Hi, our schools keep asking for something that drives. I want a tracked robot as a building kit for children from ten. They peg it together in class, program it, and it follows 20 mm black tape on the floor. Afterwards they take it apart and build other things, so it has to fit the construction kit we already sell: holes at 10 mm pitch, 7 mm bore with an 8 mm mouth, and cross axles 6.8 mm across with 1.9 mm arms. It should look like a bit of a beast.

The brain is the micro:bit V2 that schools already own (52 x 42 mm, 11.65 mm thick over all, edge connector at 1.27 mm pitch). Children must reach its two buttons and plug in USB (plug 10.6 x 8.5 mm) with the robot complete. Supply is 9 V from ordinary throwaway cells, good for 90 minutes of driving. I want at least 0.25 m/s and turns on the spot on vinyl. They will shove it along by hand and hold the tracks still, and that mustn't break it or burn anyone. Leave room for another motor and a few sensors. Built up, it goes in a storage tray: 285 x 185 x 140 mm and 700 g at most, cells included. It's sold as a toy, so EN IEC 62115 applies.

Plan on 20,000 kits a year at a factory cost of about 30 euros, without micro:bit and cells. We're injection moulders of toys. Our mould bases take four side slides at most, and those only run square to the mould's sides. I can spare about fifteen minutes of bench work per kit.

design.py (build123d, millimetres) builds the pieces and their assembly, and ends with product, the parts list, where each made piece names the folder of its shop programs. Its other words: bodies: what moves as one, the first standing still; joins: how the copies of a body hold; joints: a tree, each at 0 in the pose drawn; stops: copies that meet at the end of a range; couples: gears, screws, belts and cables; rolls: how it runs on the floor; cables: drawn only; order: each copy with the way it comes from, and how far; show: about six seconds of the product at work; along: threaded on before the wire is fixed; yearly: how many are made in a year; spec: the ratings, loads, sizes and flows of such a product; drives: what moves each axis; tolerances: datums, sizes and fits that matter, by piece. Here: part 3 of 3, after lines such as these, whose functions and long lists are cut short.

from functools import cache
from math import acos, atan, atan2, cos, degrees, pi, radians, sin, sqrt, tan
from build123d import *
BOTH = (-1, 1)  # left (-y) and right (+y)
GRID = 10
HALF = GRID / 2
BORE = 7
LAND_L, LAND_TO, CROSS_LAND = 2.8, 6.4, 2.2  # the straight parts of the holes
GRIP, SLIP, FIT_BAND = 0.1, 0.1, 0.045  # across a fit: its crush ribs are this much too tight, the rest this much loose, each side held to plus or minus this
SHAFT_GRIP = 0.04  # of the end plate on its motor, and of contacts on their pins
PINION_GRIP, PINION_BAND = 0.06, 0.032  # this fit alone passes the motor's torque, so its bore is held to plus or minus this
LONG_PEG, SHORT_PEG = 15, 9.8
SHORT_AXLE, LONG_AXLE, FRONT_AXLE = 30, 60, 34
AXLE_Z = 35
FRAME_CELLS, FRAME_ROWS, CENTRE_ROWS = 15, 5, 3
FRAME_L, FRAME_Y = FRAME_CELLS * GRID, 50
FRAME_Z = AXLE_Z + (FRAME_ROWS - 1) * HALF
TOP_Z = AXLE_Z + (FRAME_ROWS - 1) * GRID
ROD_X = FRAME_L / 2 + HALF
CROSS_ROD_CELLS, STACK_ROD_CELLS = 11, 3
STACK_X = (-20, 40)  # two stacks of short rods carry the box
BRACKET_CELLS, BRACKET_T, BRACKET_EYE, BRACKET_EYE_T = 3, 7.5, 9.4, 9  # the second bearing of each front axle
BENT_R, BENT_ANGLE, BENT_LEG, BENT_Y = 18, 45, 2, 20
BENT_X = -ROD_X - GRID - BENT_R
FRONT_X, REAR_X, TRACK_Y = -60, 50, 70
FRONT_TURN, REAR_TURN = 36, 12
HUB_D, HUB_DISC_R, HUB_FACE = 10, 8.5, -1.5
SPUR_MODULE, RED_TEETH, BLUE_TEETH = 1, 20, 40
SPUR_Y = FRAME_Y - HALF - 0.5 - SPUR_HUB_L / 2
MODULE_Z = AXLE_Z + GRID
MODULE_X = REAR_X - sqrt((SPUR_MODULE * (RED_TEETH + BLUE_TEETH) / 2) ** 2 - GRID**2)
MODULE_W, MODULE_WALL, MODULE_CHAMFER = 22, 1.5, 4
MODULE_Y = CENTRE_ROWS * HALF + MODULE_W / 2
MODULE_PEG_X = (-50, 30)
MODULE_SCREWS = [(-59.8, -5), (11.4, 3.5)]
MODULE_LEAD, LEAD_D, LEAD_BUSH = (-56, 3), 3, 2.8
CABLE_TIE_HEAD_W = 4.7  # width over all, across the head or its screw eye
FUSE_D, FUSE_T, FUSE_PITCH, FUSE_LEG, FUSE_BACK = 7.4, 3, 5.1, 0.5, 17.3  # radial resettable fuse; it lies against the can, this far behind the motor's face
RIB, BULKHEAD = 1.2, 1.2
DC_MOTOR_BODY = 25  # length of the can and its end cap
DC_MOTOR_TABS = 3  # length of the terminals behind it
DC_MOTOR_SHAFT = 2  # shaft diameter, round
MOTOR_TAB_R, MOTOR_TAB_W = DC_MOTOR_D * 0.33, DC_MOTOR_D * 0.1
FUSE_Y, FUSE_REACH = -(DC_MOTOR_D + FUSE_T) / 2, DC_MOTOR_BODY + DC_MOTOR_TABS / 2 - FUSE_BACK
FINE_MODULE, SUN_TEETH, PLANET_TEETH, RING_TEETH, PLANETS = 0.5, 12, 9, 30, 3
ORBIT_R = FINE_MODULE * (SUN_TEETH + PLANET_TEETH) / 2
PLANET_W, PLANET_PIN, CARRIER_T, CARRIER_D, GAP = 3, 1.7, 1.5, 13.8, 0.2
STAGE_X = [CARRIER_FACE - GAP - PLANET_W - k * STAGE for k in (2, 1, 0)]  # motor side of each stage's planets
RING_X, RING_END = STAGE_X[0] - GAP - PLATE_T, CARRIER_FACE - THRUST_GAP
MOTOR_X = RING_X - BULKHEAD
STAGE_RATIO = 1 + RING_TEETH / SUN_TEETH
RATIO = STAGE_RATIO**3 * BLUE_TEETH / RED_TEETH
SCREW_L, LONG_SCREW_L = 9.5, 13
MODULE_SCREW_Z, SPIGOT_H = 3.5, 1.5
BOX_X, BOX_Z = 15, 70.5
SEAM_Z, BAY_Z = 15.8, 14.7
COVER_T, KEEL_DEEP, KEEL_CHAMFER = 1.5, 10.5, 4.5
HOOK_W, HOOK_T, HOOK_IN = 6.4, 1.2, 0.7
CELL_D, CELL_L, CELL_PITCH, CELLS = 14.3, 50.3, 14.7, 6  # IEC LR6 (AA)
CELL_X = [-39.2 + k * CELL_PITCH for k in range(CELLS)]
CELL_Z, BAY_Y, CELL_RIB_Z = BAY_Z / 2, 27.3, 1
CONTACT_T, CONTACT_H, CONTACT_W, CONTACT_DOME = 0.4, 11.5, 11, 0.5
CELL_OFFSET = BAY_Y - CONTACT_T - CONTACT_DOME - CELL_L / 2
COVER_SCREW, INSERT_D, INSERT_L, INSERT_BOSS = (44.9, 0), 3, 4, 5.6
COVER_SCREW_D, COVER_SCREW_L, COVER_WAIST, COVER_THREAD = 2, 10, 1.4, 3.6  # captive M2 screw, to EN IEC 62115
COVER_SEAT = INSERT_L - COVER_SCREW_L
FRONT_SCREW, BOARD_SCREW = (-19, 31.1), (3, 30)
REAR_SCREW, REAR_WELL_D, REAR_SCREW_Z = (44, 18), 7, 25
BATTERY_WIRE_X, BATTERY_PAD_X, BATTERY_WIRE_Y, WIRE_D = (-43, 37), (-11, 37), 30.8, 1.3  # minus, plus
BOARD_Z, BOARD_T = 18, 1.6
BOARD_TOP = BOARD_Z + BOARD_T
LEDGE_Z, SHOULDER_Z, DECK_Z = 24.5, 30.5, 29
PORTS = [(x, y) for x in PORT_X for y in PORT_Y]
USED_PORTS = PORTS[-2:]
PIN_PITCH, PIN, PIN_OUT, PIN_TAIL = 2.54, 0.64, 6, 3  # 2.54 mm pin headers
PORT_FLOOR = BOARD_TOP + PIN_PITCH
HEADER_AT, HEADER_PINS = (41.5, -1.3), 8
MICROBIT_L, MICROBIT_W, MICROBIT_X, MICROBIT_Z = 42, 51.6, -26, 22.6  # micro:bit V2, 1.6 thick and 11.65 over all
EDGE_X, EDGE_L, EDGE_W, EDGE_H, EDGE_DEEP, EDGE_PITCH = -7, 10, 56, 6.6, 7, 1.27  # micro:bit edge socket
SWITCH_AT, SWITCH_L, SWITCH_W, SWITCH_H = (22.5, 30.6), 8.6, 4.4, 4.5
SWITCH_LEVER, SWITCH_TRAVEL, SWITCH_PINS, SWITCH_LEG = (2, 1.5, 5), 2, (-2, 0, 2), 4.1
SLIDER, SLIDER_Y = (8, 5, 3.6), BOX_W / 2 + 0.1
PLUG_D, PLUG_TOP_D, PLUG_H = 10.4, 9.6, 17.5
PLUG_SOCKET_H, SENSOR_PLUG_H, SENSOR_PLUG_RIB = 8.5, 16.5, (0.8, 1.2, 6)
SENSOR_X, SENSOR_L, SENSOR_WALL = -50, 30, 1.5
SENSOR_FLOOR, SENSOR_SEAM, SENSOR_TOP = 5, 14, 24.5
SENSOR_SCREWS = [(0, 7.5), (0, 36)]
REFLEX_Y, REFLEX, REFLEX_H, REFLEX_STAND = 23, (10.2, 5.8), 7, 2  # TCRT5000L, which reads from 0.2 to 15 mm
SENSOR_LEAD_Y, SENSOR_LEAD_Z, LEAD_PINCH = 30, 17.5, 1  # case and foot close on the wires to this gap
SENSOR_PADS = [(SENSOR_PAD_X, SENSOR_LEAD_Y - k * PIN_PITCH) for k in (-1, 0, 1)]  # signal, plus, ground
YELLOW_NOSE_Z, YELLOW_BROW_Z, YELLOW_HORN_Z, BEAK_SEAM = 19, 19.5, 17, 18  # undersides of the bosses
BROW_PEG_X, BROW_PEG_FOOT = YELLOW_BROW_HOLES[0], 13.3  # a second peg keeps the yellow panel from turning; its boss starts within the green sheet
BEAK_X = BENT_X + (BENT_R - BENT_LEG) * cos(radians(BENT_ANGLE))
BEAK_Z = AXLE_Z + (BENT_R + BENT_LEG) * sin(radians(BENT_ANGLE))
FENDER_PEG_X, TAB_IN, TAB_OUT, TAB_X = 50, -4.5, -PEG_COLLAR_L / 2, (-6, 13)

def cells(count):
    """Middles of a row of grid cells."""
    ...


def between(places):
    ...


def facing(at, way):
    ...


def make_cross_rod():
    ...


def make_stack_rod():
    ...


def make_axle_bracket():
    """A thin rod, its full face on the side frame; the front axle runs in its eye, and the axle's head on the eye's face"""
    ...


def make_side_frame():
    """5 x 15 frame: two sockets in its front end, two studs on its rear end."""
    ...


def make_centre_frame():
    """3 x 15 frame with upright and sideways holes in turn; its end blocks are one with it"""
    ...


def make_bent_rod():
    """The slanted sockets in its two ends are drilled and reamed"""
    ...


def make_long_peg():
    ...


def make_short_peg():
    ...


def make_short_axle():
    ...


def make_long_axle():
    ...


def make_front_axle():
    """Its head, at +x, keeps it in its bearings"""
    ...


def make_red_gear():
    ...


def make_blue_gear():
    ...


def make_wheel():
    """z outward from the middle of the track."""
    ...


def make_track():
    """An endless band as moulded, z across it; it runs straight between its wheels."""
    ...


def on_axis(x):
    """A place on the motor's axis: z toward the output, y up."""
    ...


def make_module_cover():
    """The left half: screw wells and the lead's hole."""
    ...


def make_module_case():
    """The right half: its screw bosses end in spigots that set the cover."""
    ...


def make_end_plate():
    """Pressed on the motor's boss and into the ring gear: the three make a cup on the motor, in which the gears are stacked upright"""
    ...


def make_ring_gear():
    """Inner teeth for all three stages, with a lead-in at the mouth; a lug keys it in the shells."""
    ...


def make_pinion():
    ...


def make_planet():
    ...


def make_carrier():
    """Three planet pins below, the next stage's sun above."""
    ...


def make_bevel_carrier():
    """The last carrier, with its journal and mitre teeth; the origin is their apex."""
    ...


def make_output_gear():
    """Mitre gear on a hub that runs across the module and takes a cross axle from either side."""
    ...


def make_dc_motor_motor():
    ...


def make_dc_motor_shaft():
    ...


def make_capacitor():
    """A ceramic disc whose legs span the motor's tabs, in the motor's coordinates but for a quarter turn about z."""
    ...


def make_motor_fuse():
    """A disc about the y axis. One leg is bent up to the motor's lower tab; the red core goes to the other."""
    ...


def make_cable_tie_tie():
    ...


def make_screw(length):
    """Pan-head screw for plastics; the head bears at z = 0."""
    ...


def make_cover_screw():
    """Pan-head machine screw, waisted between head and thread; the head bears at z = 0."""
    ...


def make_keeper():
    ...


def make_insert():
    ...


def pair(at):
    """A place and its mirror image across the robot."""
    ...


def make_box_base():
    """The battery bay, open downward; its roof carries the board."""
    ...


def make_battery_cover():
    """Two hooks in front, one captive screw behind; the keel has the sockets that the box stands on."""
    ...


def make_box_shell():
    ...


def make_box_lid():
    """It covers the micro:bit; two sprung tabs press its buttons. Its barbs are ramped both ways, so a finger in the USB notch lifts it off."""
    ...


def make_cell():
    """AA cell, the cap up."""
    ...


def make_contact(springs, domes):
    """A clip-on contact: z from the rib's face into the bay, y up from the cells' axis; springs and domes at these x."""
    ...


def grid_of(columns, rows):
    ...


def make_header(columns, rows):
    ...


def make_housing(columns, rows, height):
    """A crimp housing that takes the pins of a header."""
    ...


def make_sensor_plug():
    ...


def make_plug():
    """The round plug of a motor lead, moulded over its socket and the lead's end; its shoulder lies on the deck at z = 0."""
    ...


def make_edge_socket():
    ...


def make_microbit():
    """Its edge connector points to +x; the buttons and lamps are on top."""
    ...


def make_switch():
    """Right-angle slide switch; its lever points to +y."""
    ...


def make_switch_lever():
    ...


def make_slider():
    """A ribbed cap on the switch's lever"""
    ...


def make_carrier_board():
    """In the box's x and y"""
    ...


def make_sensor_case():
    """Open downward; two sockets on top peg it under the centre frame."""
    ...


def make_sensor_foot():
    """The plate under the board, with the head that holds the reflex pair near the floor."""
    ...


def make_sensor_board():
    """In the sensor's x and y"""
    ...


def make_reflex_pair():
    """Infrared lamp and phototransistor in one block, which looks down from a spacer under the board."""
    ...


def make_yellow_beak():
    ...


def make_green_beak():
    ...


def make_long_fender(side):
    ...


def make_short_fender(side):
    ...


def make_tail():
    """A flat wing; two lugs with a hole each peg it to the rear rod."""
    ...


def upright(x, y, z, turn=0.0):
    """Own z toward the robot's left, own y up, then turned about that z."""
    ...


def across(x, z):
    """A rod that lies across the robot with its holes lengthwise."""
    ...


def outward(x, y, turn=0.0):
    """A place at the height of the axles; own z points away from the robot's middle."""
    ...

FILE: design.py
def module(side):
    return upright(MODULE_X, side * MODULE_Y, MODULE_Z)


# Each gear's angle follows from the rear wheel's
MESH = degrees(atan2(MODULE_Z - AXLE_Z, MODULE_X - REAR_X))
OUTPUT_TURN = (MESH + 180 + 180 / RED_TEETH - (REAR_TURN - MESH) * BLUE_TEETH / RED_TEETH) % (360 / RED_TEETH)
CARRIER_TURN = [-OUTPUT_TURN * STAGE_RATIO**k for k in (2, 1, 0)]
PINION_TURN = CARRIER_TURN[0] * STAGE_RATIO


def planet_place(side, stage, k):
    turn = CARRIER_TURN[stage]
    return module(side) * on_axis(STAGE_X[stage]) * Rot(Z=turn + 360 * k / PLANETS) * Pos(ORBIT_R, 0) * Rot(Z=-turn * RING_TEETH / PLANET_TEETH)


def sensor(side):
    """The left sensor is the right one turned round."""
    return Pos(SENSOR_X, 0, 0) * Rot(Z=180 * (side < 0))


def contact_place(x, side):
    return BOX * Plane(origin=(x, side * BAY_Y, CELL_Z), x_dir=(side, 0, 0), z_dir=(0, -side, 0)).location


BOX = Pos(BOX_X, 0, BOX_Z)
BEAK = Pos(BEAK_X, 0, BEAK_Z) * Rot(Y=-BENT_ANGLE)
SWITCH = BOX * Pos(*SWITCH_AT, BOARD_TOP)
FLIP, ALONG_X, ALONG_Y = Rot(X=180), Rot(Y=90), Rot(X=90)
FUSE = Pos(MOTOR_X - FUSE_BACK, FUSE_Y, (FUSE_PITCH - MOTOR_TAB_W - FUSE_LEG + SHAFT_GRIP) / 2)
TIE_Z = MODULE_W / 2 - LEAD_BUSH - CABLE_TIE_HEAD_W / 2
AXLE_END = TRACK_Y + HUB_FACE
MODULE_AXLE_Y = FRAME_Y - HALF - 0.5 - SHORT_AXLE / 2
BRACKET_X = FRONT_X - cells(BRACKET_CELLS)[0]
SENSOR_PLUG_Y = [HEADER_AT[1] + y for _, y in grid_of(1, HEADER_PINS)[:2]]
ALL_PLANETS = [(side, stage, k) for side in BOTH for stage in range(3) for k in range(PLANETS)]

# Pegs: (place, the two copies that it joins)
LONG_PEGS = [
    *[(Pos(-FRAME_L / 2, s * FRAME_Y, AXLE_Z) * ALONG_X, "Cross rod-1", f"Side frame-{n}") for n, s in enumerate(BOTH, 1)],
    *[(Pos(x * FRAME_L / 2, s * GRID, AXLE_Z) * ALONG_X, "Centre frame-1", f"Cross rod-{n}") for n, x in enumerate(BOTH, 1) for s in BOTH],
    *[(Pos(-ROD_X - HALF, s * BENT_Y, AXLE_Z) * ALONG_X, "Cross rod-1", f"Bent rod-{n}") for n, s in enumerate(BOTH, 1)],
    *[(Pos(x, s * CENTRE_ROWS * HALF, AXLE_Z) * ALONG_Y, "Centre frame-1", half) for s, half in zip(BOTH, ("Module case-1", "Module cover-2")) for x in MODULE_PEG_X],
    *[(Pos(x, 0, BOX_Z - KEEL_DEEP), f"Stack rod-{n}", "Battery cover-1") for n, x in enumerate(STACK_X, 3)],
    (BEAK * Pos(Z=BEAK_SEAM), "Green beak-1", "Yellow beak-1"),
]
SHORT_PEGS = [
    *[(Pos(SENSOR_X + x * GRID, s * GRID, AXLE_Z - HALF), "Centre frame-1", f"Sensor case-{n}") for n, s in enumerate(BOTH, 1) for x in BOTH],
    *[(Pos(x, s * GRID, AXLE_Z + HALF), "Centre frame-1", f"Stack rod-{n}") for n, x in enumerate(STACK_X, 1) for s in BOTH],
    *[(Pos(x, s * GRID, AXLE_Z + HALF + GRID), f"Stack rod-{n}", f"Stack rod-{n + 2}") for n, x in enumerate(STACK_X, 1) for s in BOTH],
    *[(Pos(x * FENDER_PEG_X, s * (FRAME_Y - HALF), TOP_Z) * ALONG_Y, f"Side frame-{n}", f"{hand} {size} fender-1")
      for n, s, hand in zip((1, 2), BOTH, ("Left", "Right")) for x, size in zip(BOTH, ("long", "short"))],
    *[(BEAK * Pos(0, s * BENT_Y), f"Bent rod-{n}", "Green beak-1") for n, s in enumerate(BOTH, 1)],
    *[(Pos(ROD_X + HALF, s * GRID, TOP_Z) * ALONG_X, "Cross rod-3", "Tail-1") for s in BOTH],
    *[(Pos(BRACKET_X + x, s * (FRAME_Y - HALF), AXLE_Z) * ALONG_Y, f"Side frame-{n}", f"Axle bracket-{n}") for n, s in enumerate(BOTH, 1) for x in cells(BRACKET_CELLS)[1:]],
    (BEAK * Pos(BROW_PEG_X, 0, YELLOW_BROW_Z), "Green beak-1", "Yellow beak-1"),
]
SCREWS = [
    *[module(s) * Pos(x, y, MODULE_SCREW_Z) for s in BOTH for x, y in MODULE_SCREWS],
    *[sensor(s) * Pos(x, y, SENSOR_SEAM - SENSOR_WALL) * FLIP for s in BOTH for x, y in SENSOR_SCREWS],
    *[BOX * Pos(x, y, BOARD_TOP) for x, y in pair(BOARD_SCREW)],
    *[BOX * Pos(x, y, BAY_Z) * FLIP for x, y in pair(FRONT_SCREW)],
]

if __name__ == "__main__":
    side_frame, cross_rod, stack_rod, bent_rod = make_side_frame(), make_cross_rod(), make_stack_rod(), make_bent_rod()
    long_peg, short_peg, axle_bracket = make_long_peg(), make_short_peg(), make_axle_bracket()
    short_axle, long_axle, front_axle = make_short_axle(), make_long_axle(), make_front_axle()
    wheel, track, red_gear, blue_gear = make_wheel(), make_track(), make_red_gear(), make_blue_gear()
    module_case, module_cover, ring_gear, end_plate = make_module_case(), make_module_cover(), make_ring_gear(), make_end_plate()
    pinion, planet, carrier, bevel_carrier, output_gear = make_pinion(), make_planet(), make_carrier(), make_bevel_carrier(), make_output_gear()
    motor, motor_shaft, capacitor = make_dc_motor_motor(), make_dc_motor_shaft(), make_capacitor()
    motor_fuse, cable_tie = make_motor_fuse(), make_cable_tie_tie()
    screw, long_screw, cell = make_screw(SCREW_L), make_screw(LONG_SCREW_L), make_cell()
    left_bridge, right_bridge = (make_contact([s * CELL_PITCH / 2], [-s * CELL_PITCH / 2]) for s in BOTH)
    port, plug, plug_socket, sensor_plug = make_header(2, 2), make_plug(), make_housing(2, 2, PLUG_SOCKET_H), make_sensor_plug()
    sensor_case, sensor_foot, sensor_board, reflex_pair = make_sensor_case(), make_sensor_foot(), make_sensor_board(), make_reflex_pair()

    assembly = Compound(children=[
        Pos(Z=AXLE_Z) * make_centre_frame(),  # Centre frame-1
        *[upright(0, s * FRAME_Y, FRAME_Z) * side_frame for s in BOTH],  # Side frame
        *[across(x, z) * cross_rod for x, z in ((-ROD_X, AXLE_Z), (ROD_X, AXLE_Z), (ROD_X, TOP_Z))],  # Cross rod
        *[Pos(x, 0, AXLE_Z + level * GRID) * Rot(Z=90) * stack_rod for level in (1, 2) for x in STACK_X],  # Stack rod
        *[upright(BENT_X, s * BENT_Y, AXLE_Z) * FLIP * bent_rod for s in BOTH],  # Bent rod
        *[outward(BRACKET_X, s * (FRAME_Y - GRID)) * axle_bracket for s in BOTH],  # Axle bracket
        *[place * long_peg for place, _, _ in LONG_PEGS],  # Long peg
        *[place * short_peg for place, _, _ in SHORT_PEGS],  # Short peg
        *[outward(x, s * TRACK_Y, turn) * wheel for x, turn in ((REAR_X, REAR_TURN), (FRONT_X, FRONT_TURN)) for s in BOTH],  # Wheel
        *[upright((FRONT_X + REAR_X) / 2, s * TRACK_Y, AXLE_Z) * Rot(Y=180 * (s > 0)) * track for s in BOTH],  # Track
        *[upright(REAR_X, s * (AXLE_END - LONG_AXLE / 2), AXLE_Z, REAR_TURN) * ALONG_X * long_axle for s in BOTH],  # Long axle
        *[outward(FRONT_X, s * (AXLE_END - FRONT_AXLE / 2), FRONT_TURN) * ALONG_X * front_axle for s in BOTH],  # Front axle
        *[upright(MODULE_X, s * MODULE_AXLE_Y, MODULE_Z, OUTPUT_TURN) * ALONG_X * short_axle for s in BOTH],  # Short axle
        *[upright(REAR_X, s * SPUR_Y, AXLE_Z, REAR_TURN) * blue_gear for s in BOTH],  # Blue gear
        *[upright(MODULE_X, s * SPUR_Y, MODULE_Z, OUTPUT_TURN) * red_gear for s in BOTH],  # Red gear
        *[module(s) * module_case for s in BOTH],  # Module case
        *[module(s) * module_cover for s in BOTH],  # Module cover
        *[module(s) * on_axis(MOTOR_X) * Rot(Z=90) * motor for s in BOTH],  # Motor
        *[module(s) * on_axis(MOTOR_X) * motor_shaft for s in BOTH],  # Motor shaft
        *[module(s) * on_axis(MOTOR_X) * capacitor for s in BOTH],  # Capacitor
        *[module(s) * FUSE * motor_fuse for s in BOTH],  # Motor fuse
        *[module(s) * Pos(*MODULE_LEAD, TIE_Z) * on_axis(0) * Rot(Z=-90) * cable_tie for s in BOTH],  # Cable tie
        *[module(s) * on_axis(RING_X) * end_plate for s in BOTH],  # End plate
        *[module(s) * on_axis((RING_X + RING_END) / 2) * ring_gear for s in BOTH],  # Ring gear
        *[module(s) * on_axis(STAGE_X[0]) * Rot(Z=PINION_TURN) * pinion for s in BOTH],  # Pinion
        *[planet_place(*which) * planet for which in ALL_PLANETS],  # Planet
        *[module(s) * on_axis(STAGE_X[k] + PLANET_W + GAP) * Rot(Z=CARRIER_TURN[k]) * carrier for s in BOTH for k in (0, 1)],  # Carrier
        *[module(s) * on_axis(0) * Rot(Z=CARRIER_TURN[2]) * bevel_carrier for s in BOTH],  # Bevel carrier
        *[module(s) * Rot(Z=OUTPUT_TURN) * output_gear for s in BOTH],  # Output gear
        BOX * make_box_base(),  # Box base-1
        BOX * make_battery_cover(),  # Battery cover-1
        BOX * make_box_shell(),  # Box shell-1
        BOX * make_box_lid(),  # Box lid-1
        *[BOX * facing((x, s * (CELL_OFFSET - CELL_L / 2), CELL_Z), (0, s, 0)) * cell for x, s in zip(CELL_X, BOTH * 3)],  # Cell
        *[contact_place(x, -1) * left_bridge for x in between(CELL_X)[::2]],  # Left bridge contact
        *[contact_place(x, 1) * right_bridge for x in between(CELL_X)[1::2]],  # Right bridge contact
        contact_place(CELL_X[0], 1) * make_contact([0], []),  # Minus contact-1
        contact_place(CELL_X[-1], 1) * make_contact([], [0]),  # Plus contact-1
        BOX * Pos(Z=BOARD_Z) * make_carrier_board(),  # Carrier board-1
        *[BOX * Pos(x, y, BOARD_TOP) * port for x, y in PORTS],  # Port header
        BOX * Pos(*HEADER_AT, BOARD_TOP) * make_header(3, HEADER_PINS),  # Sensor header-1
        BOX * Pos(EDGE_X, 0, BOARD_TOP) * make_edge_socket(),  # Edge socket-1
        BOX * Pos(MICROBIT_X, 0, MICROBIT_Z) * make_microbit(),  # Microbit-1
        SWITCH * make_switch(),  # Power switch-1
        SWITCH * make_switch_lever(),  # Switch lever-1
        BOX * Plane(origin=(SWITCH_AT[0] - SWITCH_TRAVEL / 2, SLIDER_Y, BOARD_TOP + SWITCH_W / 2), x_dir=(1, 0, 0), z_dir=(0, 1, 0)).location * make_slider(),  # Slider-1
        *[BOX * Pos(x, y, DECK_Z) * plug for x, y in USED_PORTS],  # Motor plug
        *[BOX * Pos(x, y, PORT_FLOOR) * plug_socket for x, y in USED_PORTS],  # Plug socket
        *[BOX * Pos(HEADER_AT[0], y, PORT_FLOOR) * sensor_plug for y in SENSOR_PLUG_Y],  # Sensor plug
        *[sensor(s) * sensor_case for s in BOTH],  # Sensor case
        *[sensor(s) * sensor_foot for s in BOTH],  # Sensor foot
        *[sensor(s) * Pos(Z=SENSOR_SEAM) * sensor_board for s in BOTH],  # Sensor board
        *[sensor(s) * Pos(0, REFLEX_Y, SENSOR_SEAM) * reflex_pair for s in BOTH],  # Reflex pair
        *[place * screw for place in SCREWS],  # Screw
        *[BOX * Pos(x, y, REAR_SCREW_Z) * long_screw for x, y in pair(REAR_SCREW)],  # Long screw
        BOX * Pos(COVER_SCREW) * FLIP * make_insert(),  # Insert-1
        BOX * Pos(*COVER_SCREW, COVER_SEAT) * FLIP * make_cover_screw(),  # Cover screw-1
        BOX * Pos(*COVER_SCREW, COVER_SEAT + COVER_T) * make_keeper(),  # Retaining washer-1
        BEAK * make_green_beak(),  # Green beak-1
        BEAK * make_yellow_beak(),  # Yellow beak-1
        Pos(-FENDER_PEG_X, HALF - FRAME_Y, TOP_Z) * make_long_fender(-1),  # Left long fender-1
        Pos(-FENDER_PEG_X, FRAME_Y - HALF, TOP_Z) * make_long_fender(1),  # Right long fender-1
        Pos(FENDER_PEG_X, HALF - FRAME_Y, TOP_Z) * make_short_fender(-1),  # Left short fender-1

        Pos(FENDER_PEG_X, FRAME_Y - HALF, TOP_Z) * make_short_fender(1),  # Right short fender-1
        Pos(ROD_X + HALF, 0, TOP_Z) * make_tail(),  # Tail-1
    ])


# ---------------------------------------------------------------- the product

BLACK, YELLOW, RED, BLUE, GREY = "black plastic", "#ffcf2e plastic", "#e0303a plastic", "#1a72d0 plastic", "#9a9c9c plastic"
SMOKED, CLEAR_BLUE, WHITE = "#4a4a50 translucent plastic", "#1fb0e0 translucent plastic", "white plastic"
ACETAL = "acetal (POM)"
MADE = {
    "Centre frame": ("ABS", BLACK), "Side frame": ("ABS", BLACK), "Cross rod": ("ABS", BLACK), "Stack rod": ("ABS", BLACK), "Bent rod": ("ABS", BLACK), "Axle bracket": ("ABS", BLACK),
    "Long peg": (ACETAL, RED), "Short peg": (ACETAL, BLUE), "Long axle": (ACETAL, BLACK), "Short axle": (ACETAL, BLACK), "Front axle": (ACETAL, BLACK),
    "Wheel": ("ABS", BLACK), "Track": ("TPE", "#2c2d30 rubber"), "Blue gear": (ACETAL, BLUE), "Red gear": ("PA6", RED),
    "Module case": ("ABS", SMOKED), "Module cover": ("ABS", SMOKED), "End plate": (ACETAL, YELLOW), "Ring gear": (ACETAL, YELLOW), "Pinion": (ACETAL, WHITE), "Planet": ("PA6", WHITE),
    "Carrier": (ACETAL, WHITE), "Bevel carrier": (ACETAL, WHITE), "Output gear": ("PA6", WHITE),
    "Box base": ("ABS", GREY), "Battery cover": ("ABS", GREY), "Box shell": ("ABS", SMOKED), "Box lid": ("PC", SMOKED),
    "Slider": ("ABS", GREY), "Motor plug": ("PVC", GREY), "Carrier board": ("FR4", "green plastic"),
    "Sensor case": ("ABS", CLEAR_BLUE), "Sensor foot": ("ABS", CLEAR_BLUE), "Sensor board": ("FR4", "blue plastic"),
    "Green beak": ("ABS", "#6cc23a plastic"), "Yellow beak": ("ABS", YELLOW), "Tail": ("ABS", RED),
    "Left long fender": ("ABS", YELLOW), "Right long fender": ("ABS", YELLOW), "Left short fender": ("ABS", YELLOW), "Right short fender": ("ABS", YELLOW),
}
MOTOR_RPM = 12500
MOTOR = f"small brushed DC motor 130, carbon brushes, 9 V, {MOTOR_RPM} rpm, 9 ohm"
SLIDE_SWITCH = "slide switch SPDT, 8.6 x 4.4, 2 mm travel, lever 5, right angle"
BOUGHT = {
    "Motor": {"bought": MOTOR, "material": "steel", "finish": "zinc steel", "grams": 16.6},
    "Motor shaft": {"bought": MOTOR, "material": "steel", "finish": "steel", "grams": 0.27},
    "Capacitor": {"bought": "ceramic disc suppression capacitor 100 nF 50 V", "material": "ceramic", "finish": "#c88a2a plastic", "grams": 0.1},
    "Motor fuse": {"bought": "resettable fuse, radial, 0.3 A hold, 0.6 A trip, 60 V", "material": "epoxy", "finish": "#d8a828 plastic", "grams": 0.3},
    "Cable tie": {"bought": "cable tie 2.5 x 100, nylon, 80 N", "material": "pa66", "finish": "natural white nylon", "grams": 0.3, "flexible": True},
    "Screw": {"bought": "TAPPING 2.2x9.5"},
    "Long screw": {"bought": "TAPPING 2.2x13"},
    "Cover screw": {"bought": f"captive pan-head screw M{COVER_SCREW_D} x {COVER_SCREW_L}, waisted, cross recess", "material": "steel", "finish": "zinc steel", "grams": 0.3,
                    "threads": [{"male": True, "d": COVER_SCREW_D, "pitch": 0.4, "from": [0, 0, COVER_THREAD - COVER_SCREW_L], "to": [0, 0, -COVER_SCREW_L]}]},
    "Retaining washer": {"bought": f"retaining washer for M{COVER_SCREW_D} captive screws, nylon", "material": "PA6", "finish": WHITE, "grams": 0.01, "flexible": True},
    "Insert": {"bought": f"INSERT M{COVER_SCREW_D}x{INSERT_L}"},
    "Cell": {"bought": "CELL AA", "grams": 23},
    "Left bridge contact": {"bought": "AA battery contact, clip-on, spring 6 mm free and dome, nickel-plated", "material": "spring steel", "finish": "nickel", "grams": 1.3, "flexible": True},
    "Right bridge contact": {"bought": "AA battery contact, clip-on, dome and spring 6 mm free, nickel-plated", "material": "spring steel", "finish": "nickel", "grams": 1.3, "flexible": True},
    "Minus contact": {"bought": "AA battery contact, clip-on, spring 6 mm free, solder tag, nickel-plated", "material": "spring steel", "finish": "nickel", "grams": 0.7, "flexible": True},
    "Plus contact": {"bought": "AA battery contact, clip-on, dome, solder tag, nickel-plated", "material": "spring steel", "finish": "nickel", "grams": 0.6, "flexible": True},
    "Port header": {"bought": "pin header 2x2, 2.54 mm pitch, straight, 3 A", "material": "brass", "finish": "gold", "grams": 0.2},
    "Sensor header": {"bought": "pin header 3x8, 2.54 mm pitch, straight", "material": "brass", "finish": "gold", "grams": 1.3},
    "Edge socket": {"bought": "micro:bit edge connector socket, 40 ways, 1.27 mm pitch, right angle, surface mount, with four soldered board locks", "material": "PBT", "finish": BLACK, "grams": 5},
    "Microbit": {"bought": "micro:bit V2 controller board, 3.3 V", "material": "FR4", "finish": BLACK, "grams": 9},
    "Power switch": {"bought": SLIDE_SWITCH, "material": "zinc steel", "finish": "zinc steel", "grams": 0.37},
    "Switch lever": {"bought": SLIDE_SWITCH, "material": "pom", "finish": BLACK, "grams": 0.04},
    "Plug socket": {"bought": "crimp socket housing 2x2, 2.54 mm pitch, with contacts", "material": "PA6", "finish": BLACK, "grams": 0.3},
    "Sensor plug": {"bought": "servo plug housing 1x3, 2.54 mm pitch, with contacts", "material": "PA6", "finish": BLACK, "grams": 0.4},
    "Reflex pair": {"bought": "TCRT5000L reflective infrared sensor, on its spacer", "material": "PC", "finish": BLACK, "grams": 0.3},
}

SIDES = [(1, -1, "left"), (2, 1, "right")]
X, Y, Z = Vector(1, 0, 0), Vector(0, 1, 0), Vector(0, 0, 1)


def copies(name, first, last):
    return [f"{name}-{k}" for k in range(first, last + 1)]


def planets(n, stage):
    first = ((n - 1) * 3 + stage) * PLANETS
    return copies("Planet", first + 1, first + PLANETS)


def put(names, way=None, travel=20):
    names = [names] if isinstance(names, str) else names
    return {"put": names} if way is None else {"put": names, "from": way, "travel": travel}


def hinge(name, on, at, axis):
    return {"name": name, "type": "hinge", "on": on, "moves": name, "at": at, "axis": axis}


def follows(name, drive, ratio, follower, driver):
    return {"follows": name, "drive": drive, "ratio": ratio, "between": [follower, driver]}


bodies = {"chassis": ["Centre frame-1"], "switch": ["Switch lever-1", "Slider-1"]}
joints = [{"name": "switch", "type": "slide", "on": "chassis", "moves": "switch", "at": (SWITCH * Pos(Z=SWITCH_W / 2)).position, "axis": X,
           "range": [0, SWITCH_TRAVEL], "holds_by": ["Switch lever-1", "Power switch-1"]}]
couples, joins = [], []
for n, s, hand in SIDES:
    rear, front, output, rotor = (f"{hand} {name}" for name in ("rear wheel", "front wheel", "output", "rotor"))
    carriers = [f"{hand} carrier {k}" for k in (1, 2, 3)]
    carrier_copies = [*copies("Carrier", 2 * n - 1, 2 * n), f"Bevel carrier-{n}"]
    bodies |= {rear: [f"Wheel-{n}", f"Long axle-{n}", f"Blue gear-{n}"], front: [f"Wheel-{n + 2}", f"Front axle-{n}"],
               output: [f"Output gear-{n}", f"Short axle-{n}", f"Red gear-{n}"], rotor: [f"Motor shaft-{n}", f"Pinion-{n}"]}
    joins += [[bodies[b][1], hub_copy, "press"] for b in (rear, front, output) for hub_copy in bodies[b][::2]]
    joins += [[*bodies[rotor], "press"], *[[f"End plate-{n}", f"{part}-{n}", "press"] for part in ("Motor", "Ring gear")]]
    joins += [[f"{part}-{n}", f"Motor-{n}", "solder"] for part in ("Capacitor", "Motor fuse")]
    joints += [hinge(rear, "chassis", [REAR_X, s * FRAME_Y, AXLE_Z], -Y), hinge(front, "chassis", [FRONT_X, s * FRAME_Y, AXLE_Z], -Y),
               hinge(output, "chassis", module(s).position, -Y), hinge(rotor, "chassis", (module(s) * on_axis(MOTOR_X)).position, X)]
    couples += [{"follows": front, "drive": rear, "between": [f"Wheel-{n + 2}", f"Wheel-{n}"], "belt": f"Track-{n}"},
                follows(output, rear, -BLUE_TEETH / RED_TEETH, f"Red gear-{n}", f"Blue gear-{n}"),
                follows(carriers[2], output, -1, f"Bevel carrier-{n}", f"Output gear-{n}")]
    suns = [(rotor, f"Pinion-{n}"), *zip(carriers, carrier_copies)]
    for stage in (2, 1, 0):
        bodies[carriers[stage]] = [carrier_copies[stage]]
        joints.append(hinge(carriers[stage], "chassis", (module(s) * on_axis(STAGE_X[stage] + PLANET_W + CARRIER_T)).position, X))
        for k, copy in enumerate(planets(n, stage)):
            name = f"{hand} planet {stage + 1}{'abc'[k]}"
            bodies[name] = [copy]
            joints.append(hinge(name, carriers[stage], (planet_place(s, stage, k) * Pos(Z=PLANET_W / 2)).position, X))
            couples.append(follows(name, carriers[stage], -RING_TEETH / PLANET_TEETH, copy, f"Ring gear-{n}"))
        couples.append(follows(suns[stage][0], carriers[stage], STAGE_RATIO, suns[stage][1], planets(n, stage)[0]))
    joins += [[f"Side frame-{n}", f"Cross rod-{k}", "press"] for k in (2, 3)]
    joins += [[f"Reflex pair-{n}", f"Sensor board-{n}", "solder"], [f"Motor plug-{n}", f"Plug socket-{n}", "overmould"]]
    # The plugs, like the micro:bit, are held by their sockets' sprung contacts and pull off by hand
    joins += [[f"Plug socket-{n}", f"Port header-{len(PORTS) - 2 + n}", "press"], [f"Sensor plug-{n}", "Sensor header-1", "press"]]
CONTACTS = [*copies("Left bridge contact", 1, 3), *copies("Right bridge contact", 1, 2), "Minus contact-1", "Plus contact-1"]
ON_BOARD = [*copies("Port header", 1, len(PORTS)), "Sensor header-1", "Edge socket-1"]
joins += [[f"{peg}-{k}", host, "press"] for peg, pegs in (("Long peg", LONG_PEGS), ("Short peg", SHORT_PEGS)) for k, (_, *hosts) in enumerate(pegs, 1) for host in hosts]
joins += [[contact, "Box base-1", "clamp"] for contact in CONTACTS] + [[part, "Carrier board-1", "solder"] for part in ON_BOARD + ["Power switch-1"]]
joins += [["Microbit-1", "Edge socket-1", "press"], ["Slider-1", "Switch lever-1", "press"], ["Box lid-1", "Box shell-1", "snap"], ["Retaining washer-1", "Battery cover-1", "press"]]
joins += [["Insert-1", "Box base-1", "press"]]  # the knurled insert is melted in


def pegs(first, second):
    """The pegs between copies whose names begin so."""
    return [f"{peg}-{k}" for peg, table in (("Long peg", LONG_PEGS), ("Short peg", SHORT_PEGS))
            for k, (_, a, b) in enumerate(table, 1) if a.startswith(first) and b.startswith(second)]


order = []
for n, s, hand in SIDES:
    order += [
        {"group": f"{hand} gear train", "steps": [
            put([f"Motor-{n}", f"Motor shaft-{n}"]), put(f"Capacitor-{n}", -X), put(f"Motor fuse-{n}", -Z), put(f"End plate-{n}", X), put(f"Ring gear-{n}", X),
            put(f"Pinion-{n}", X),  # pressed on by a sleeve that stops on the ring gear's rim
            put(planets(n, 0), X), put(f"Carrier-{2 * n - 1}", X), put(planets(n, 1), X), put(f"Carrier-{2 * n}", X),
            put(planets(n, 2), X), put(f"Bevel carrier-{n}", X)]},
        {"group": f"{hand} module cover", "steps": [put(f"Module cover-{n}"), {"put": [f"Cable tie-{n}"], "in_place": "tied"}]},  # round the threaded lead
        {"group": f"{hand} module", "steps": [
            put(f"Module case-{n}"), put(f"Output gear-{n}", -Y, 30), put(f"@{hand} gear train", -Y, 30),
            put(f"@{hand} module cover", -Y), put(copies("Screw", 2 * n - 1, 2 * n), -Y)]},
        {"group": f"{hand} side", "steps": [
            put(f"Side frame-{n}"), put(pegs(f"Side frame-{n}", "Axle"), Y * -s), put(f"Axle bracket-{n}", Y * -s), put(f"Front axle-{n}", Y * -s, 40)]},
        {"group": f"{hand} sensor board", "steps": [put(f"Sensor board-{n}"), put(f"Reflex pair-{n}", -Z)]},
        {"group": f"{hand} sensor", "steps": [
            put(f"Sensor case-{n}"), put(f"@{hand} sensor board", -Z), put(f"Sensor foot-{n}", -Z), put(copies("Screw", 2 * n + 3, 2 * n + 4), -Z)]},
        {"group": f"{hand} plug", "steps": [put(f"Plug socket-{n}"), put(f"Motor plug-{n}", Z)]},
    ]
order += [
    {"group": "board", "steps": [put("Carrier board-1"), put(ON_BOARD, Z), put(["Power switch-1", "Switch lever-1"], Z)]},
    {"group": "cover", "steps": [put("Battery cover-1"), put("Retaining washer-1", Z)]},
    {"group": "box", "steps": [
        put("Box base-1"), put("Insert-1", -Z), put(CONTACTS, -Z), put("@board", Z), put(copies("Screw", 9, 10), Z), put("Box shell-1", Z, 30), put(copies("Screw", 11, 12), -Z, 30),
        put(copies("Long screw", 1, 2), Z), put("Slider-1", Y), put("Microbit-1", -X, 50), put("Box lid-1", Z), *[put(f"Cell-{k + 1}", -Z) for k in range(CELLS)],
        {"put": ["@cover"], "path": [[HOOK_IN + GAP, 0, 0], [0, 0, -20]]}, put("Cover screw-1", -Z)]},  # the screw threads itself through its washer
    put("Centre frame-1"), put(pegs("Centre", "Sensor"), -Z), put(pegs("Centre", "Stack"), Z),
    put(copies("Stack rod", 1, 2), Z), put(pegs("Stack", "Stack"), Z), put(copies("Stack rod", 3, 4), Z), put(pegs("Stack", "Battery"), Z),
]
for n, s, hand in SIDES:
    order += [
        put(f"@{hand} sensor", -Z), put(pegs("Centre", "Module case" if s < 0 else "Module cover"), Y * s), put(f"@{hand} module", Y * s, 40),
        put(f"Short axle-{n}", Y * s, 40), put(f"Red gear-{n}", Y * s),
        {"group": f"{hand} rear axle", "steps": [put(f"Long axle-{n}"), put(f"Blue gear-{n}", Y * s, 40)]},
        put(f"@{hand} rear axle", Y * s, 50), put(f"@{hand} side", Y * s, 40),
    ]
order += [
    put(pegs("Centre", "Cross rod-1") + pegs("Cross rod-1", "Side"), -X), put("Cross rod-1", -X),
    put(pegs("Centre", "Cross rod-2"), X), put(copies("Cross rod", 2, 3), X),
]
for n, s, hand in SIDES:
    order += [
        put([f"Wheel-{n}", f"Wheel-{n + 2}"], Y * s, 30),
        {"put": [f"Track-{n}"], "in_place": "opened"},
        put(pegs(f"Side frame-{n}", hand.title()), Y * -s, 15),
        {"put": [f"{hand.title()} {size} fender-1" for size in ("long", "short")], "path": [[0, -s * (SHORT_PEG / 2 + TAB_OUT + 0.1), 0], [0, 0, 30]]},
    ]
order += [
    put(pegs("Cross rod-3", "Tail"), X), put("Tail-1", X), put(pegs("Cross rod-1", "Bent"), -X), put(copies("Bent rod", 1, 2), -X),
    put(pegs("Bent", "Green"), Z - X), put("Green beak-1", Z - X), put(pegs("Green", "Yellow"), Z - X), put("Yellow beak-1", Z - X),
    put("@box", Z, 40), put("@left plug", Z), put("@right plug", Z), put("Sensor plug-1", Z), put("Sensor plug-2", Z),
]


def cable(d, finish, start, points, end):
    """A cable on the chassis through the points; it leaves the first along start and meets the last along end."""
    points = [Vector(p) for p in points]
    ways = [start, *[((b - a).normalized() + (c - b).normalized()).normalized() for a, b, c in zip(points, points[1:], points[2:])], end]
    return {"d": d, "finish": finish, "through": [["chassis", p, w] for p, w in zip(points, ways)]}


def in_box(x, y, z):
    return (BOX * Pos(x, y, z)).position


def three_wires(start, route, end):
    """A flat lead of white, red and black; route: its middle, and the way from each wire to the next."""
    return [cable(WIRE_D, f"{colour} plastic", start, [Vector(at) + Vector(step) * k for at, step in route], end) for k, colour in zip((-1, 0, 1), ("white", "red", "black"))]


# Supply: six AA cells in series, 9 V, about 1.5 A with both motors stalled, by a red and a black wire to the carrier board.
#   9 V rail: behind a resettable fuse, a reverse diode and a MOSFET that the slide switch turns on; the switch is the only stop.
#     A suppressor diode (SMBJ10A) clamps it when the robot is pushed by hand and the motors generate.
#   3.3 V rail: AMS1117 on the 9 V rail, 0.15 A, for the micro:bit, the analogue converter, the four front ports and the sensor header.
#     A Schottky diode ahead of the regulator keeps the micro:bit's USB supply off the 9 V rail, so the motors are dead with the switch off.
# Left motor, 9 V: DRV8847 bridge (1 A steady) on micro:bit pins P13 and P14, third rear port, grey lead, and a 0.3 A resettable fuse on the motor.
#   Stalled at full duty it draws 0.7 A, and its fuse trips. The fuse lies on the can, whose heat has to open it at any lower duty; the module's outside may reach 72 C by then.
# Right motor: the same on P15, P16 and the fourth rear port. A second DRV8847, on P1, P8, P12 and P2, serves the two spare rear ports.
# Left and right line sensors: 3.3 V, ground and an analogue signal by a three-wire lead each, from the header to inputs 0 and 1 of the converter,
#   which the micro:bit reads over I2C; the program sets the threshold between the floor's reading and the line's.
# Rear ports use pins 1 and 2, front ports pins 2 (signal), 3 and 4: a motor in a front port, or a sensor in a rear one, has only one lead connected.
LEAD_X, LEAD_Z = MODULE_X + MODULE_LEAD[0], MODULE_Z + MODULE_LEAD[1]
MOTOR_ROUTES = [
    [(42.6, 8.7, 120.6), (35.5, 12.6, 123.4), (12, 32, 113), (-10, 37.6, 99.3), (-29, 37.6, 84.2), (-46, 35.5, 70.5), (-66, 22, 56), (-79, 0, 44.5), (-79, -17, 42.3),
     (-72, -29, 43), (-62, -36, 45), (-54.5, -46.5, 46.8), (-45.5, -51, LEAD_Z), (-37.5, -47.8, LEAD_Z), (LEAD_X, -40, LEAD_Z), (LEAD_X, -37, LEAD_Z)],
    [(42.2, 23.4, 119.6), (34, 26, 120.6), (12, 35, 106.8), (-10, 37.6, 94.5), (-28, 37.6, 80), (-44, 34, 67), (-61, 21, 55.5), (-73, 4, 49), (-72, -9, 46.5),
     (-59, -14, 46), (-43, -7, 47), (LEAD_X - 0.8, 6, LEAD_Z), (LEAD_X, 14, LEAD_Z)],
]
SENSOR_ROUTES = [
    [((57.2, -11.5, 112), (2, 0.4, 0)), ((61, -18, 112.5), (1.3, 0.8, 0)), ((66.3, -28.5, 103), (1.4, 0.3, 0)), ((68, -37, 80), (1.4, 0, 0)), ((67.5, -30, 55), (1.4, 0, 0)),
     ((66, -28.5, 32), (1.4, 0, -0.3)), ((55, -26, 22), (0, 0, -1.4)), ((22, -27, 20), (0, 0, -1.4)), ((9, -37, 18), (0, 0, -1.4)), ((9, -52, 17), (0, 0, -1.4)),
     ((-13, -54, 17), (0, 0, -1.4)), ((-22, -38, 17), (0.7, 0.7, -1)), ((-32, -SENSOR_LEAD_Y, SENSOR_LEAD_Z), (0, 1.4, 0)), ((-38, -SENSOR_LEAD_Y, SENSOR_LEAD_Z), (0, 1.4, 0))],
    [((57.4, -8.8, 113.5), (2, 0.4, 0)), ((62.5, -15, 115), (1.3, 0.8, 0)), ((70.5, -28, 104), (1.4, 0.3, 0)), ((72.6, -41, 80), (1.4, 0, 0)), ((72.4, -30, 55), (1.4, 0, 0)),
     ((70, -22.5, 36), (1.3, 0.6, -0.3)), ((56, -22, 27.3), (0, 1.4, -0.3)), ((0, -22, 27.3), (0, 1.4, 0)), ((-63, -21, 27.3), (0, 1.4, 0)), ((-75, -16, 22), (0.6, 1, 0.8)),
     ((-84, -4, 18), (0.3, 0, 1.4)), ((-81, 14, 17.5), (0.6, -0.3, 1.2)), ((-76, 26, 17.5), (1, -0.9, 0.4)), ((-68, SENSOR_LEAD_Y, SENSOR_LEAD_Z), (0, -1.4, 0)),
     ((-62, SENSOR_LEAD_Y, SENSOR_LEAD_Z), (0, -1.4, 0))],
]
cables = []
for (n, s, hand), port, motor_route, sensor_route, plug_y in zip(SIDES, USED_PORTS, MOTOR_ROUTES, SENSOR_ROUTES, SENSOR_PLUG_Y):
    inside = (module(s) * Pos(*MODULE_LEAD, TIE_Z - CABLE_TIE_HEAD_W / 2)).position
    cables.append(cable(LEAD_D, GREY, Z, [*[in_box(*port, z) for z in (PORT_FLOOR + PLUG_SOCKET_H, DECK_Z + PLUG_H - 8, DECK_Z + PLUG_H - 3)], *motor_route, inside], Y))
    upper_tab = Pos(MOTOR_X - DC_MOTOR_BODY - DC_MOTOR_TABS + 1, MOTOR_TAB_R, MOTOR_TAB_W / 2)
    fuse_leg = FUSE * Pos(-FUSE_REACH, FUSE_LEG / 2, FUSE_PITCH / 2)
    for way, colour, terminal in zip(BOTH, ("red", "black"), (fuse_leg, upper_tab)):
        end = (module(s) * terminal).position
        cables.append(cable(1, f"{colour} plastic", (Y + (end - inside).normalized()).normalized(), [inside + Z * (0.6 * way), end], (end - inside).normalized()))
    pads = ((sensor(s) * Pos(*SENSOR_PADS[1], SENSOR_SEAM + BOARD_T + 0.1)).position, (0, -s * PIN_PITCH, 0))
    cables += three_wires(Z, [(in_box(HEADER_AT[0], plug_y, PORT_FLOOR + SENSOR_PLUG_H - 1), (PIN_PITCH, 0, 0)), *sensor_route, pads], (X * s - Z * 0.6).normalized())
TAG_Y, TAG_Z = BAY_Y + RIB + CONTACT_T + WIRE_D / 2, CELL_RIB_Z + 2.5
cables += [
    cable(WIRE_D, "black plastic", Z, [in_box(CELL_X[0], TAG_Y, TAG_Z), in_box(BATTERY_WIRE_X[0], BATTERY_WIRE_Y, BAY_Z), in_box(-40.5, 29.5, 18), in_box(-34, 28, 18.4),
                                       in_box(-20, 26.5, 16.8), in_box(-15.5, 28, 16.6), in_box(BATTERY_PAD_X[0], BATTERY_WIRE_Y, BOARD_Z)], Vector(1, 0.6, 0.8).normalized()),
    cable(WIRE_D, "red plastic", Z, [in_box(CELL_X[-1], TAG_Y, TAG_Z), in_box(BATTERY_WIRE_X[1], BATTERY_WIRE_Y, BAY_Z - 1),
                                     in_box(BATTERY_PAD_X[1], BATTERY_WIRE_Y, BOARD_TOP)], Z),
]


def gauged(d, places, band=FIT_BAND):
    """Round fits that the maker holds to a band; each place lies on an axis."""
    return [{"at": at, "d": d, "size": [-band, band]} for at in places]


RAILS = [way * (FRAME_ROWS - 1) * HALF for way in BOTH]
tolerances = {
    **{peg: {"features": gauged(BORE + GRIP, [(0, 0, way * LAND_L) for way in BOTH])} for peg in ("Long peg", "Short peg")},
    **{rod: {"features": gauged(BORE, [(x, 0, 0) for x in cells(count)])} for rod, count in (("Cross rod", CROSS_ROD_CELLS), ("Stack rod", STACK_ROD_CELLS))},
    "Side frame": {"features": gauged(BORE + GRIP, [(FRAME_L / 2 + HALF, y, 0) for y in RAILS]) + gauged(BORE, [(HALF - FRAME_L / 2, y, 0) for y in RAILS])},
    "Pinion": {"features": gauged(DC_MOTOR_SHAFT - PINION_GRIP, [(0, 0, PLANET_W / 2)], PINION_BAND)},
}

product = {
    "name": "Tracked classroom robot, a toy building kit",
    "yearly": 20000,
    "pieces": {**{name: {"folder": name.lower().replace(" ", "_"), "material": material, "finish": finish} for name, (material, finish) in MADE.items()}, **BOUGHT},
    "bodies": bodies,
    "joins": joins,
    "joints": joints,
    "stops": [{"joint": "switch", "at": end, "between": ["Switch lever-1", "Power switch-1"]} for end in (0, SWITCH_TRAVEL)],
    "couples": couples,
    # The motor gives 1.3 mN m at 0.25 A, which a turn on the spot asks and which warms it by 25 K, and 4.1 stalled on these cells; the gears pass about two thirds of that
    "drives": [{"joint": f"{hand} rear wheel", "by": [f"Motor-{n}", f"Motor shaft-{n}"], "rated": 0.07, "peak": 0.22,
                "speed": round(2 / 3 * 6 * MOTOR_RPM / RATIO)} for n, _, hand in SIDES],
    "rolls": {"along": [-1, 0, 0], "wheels": [[f"{hand} rear wheel", f"Wheel-{n}"] for n, _, hand in SIDES]},
    "cables": cables,
    "tolerances": tolerances,
    "order": order,
    "show": [{"move": {"switch": SWITCH_TRAVEL}, "seconds": 0.5}, {"move": {"roll": 250}, "seconds": 3}, {"move": {"roll": 0}, "seconds": 2.5}],
    "spec": {"grams": 630, "volts": 9, "size": [255, 165, None]},
}
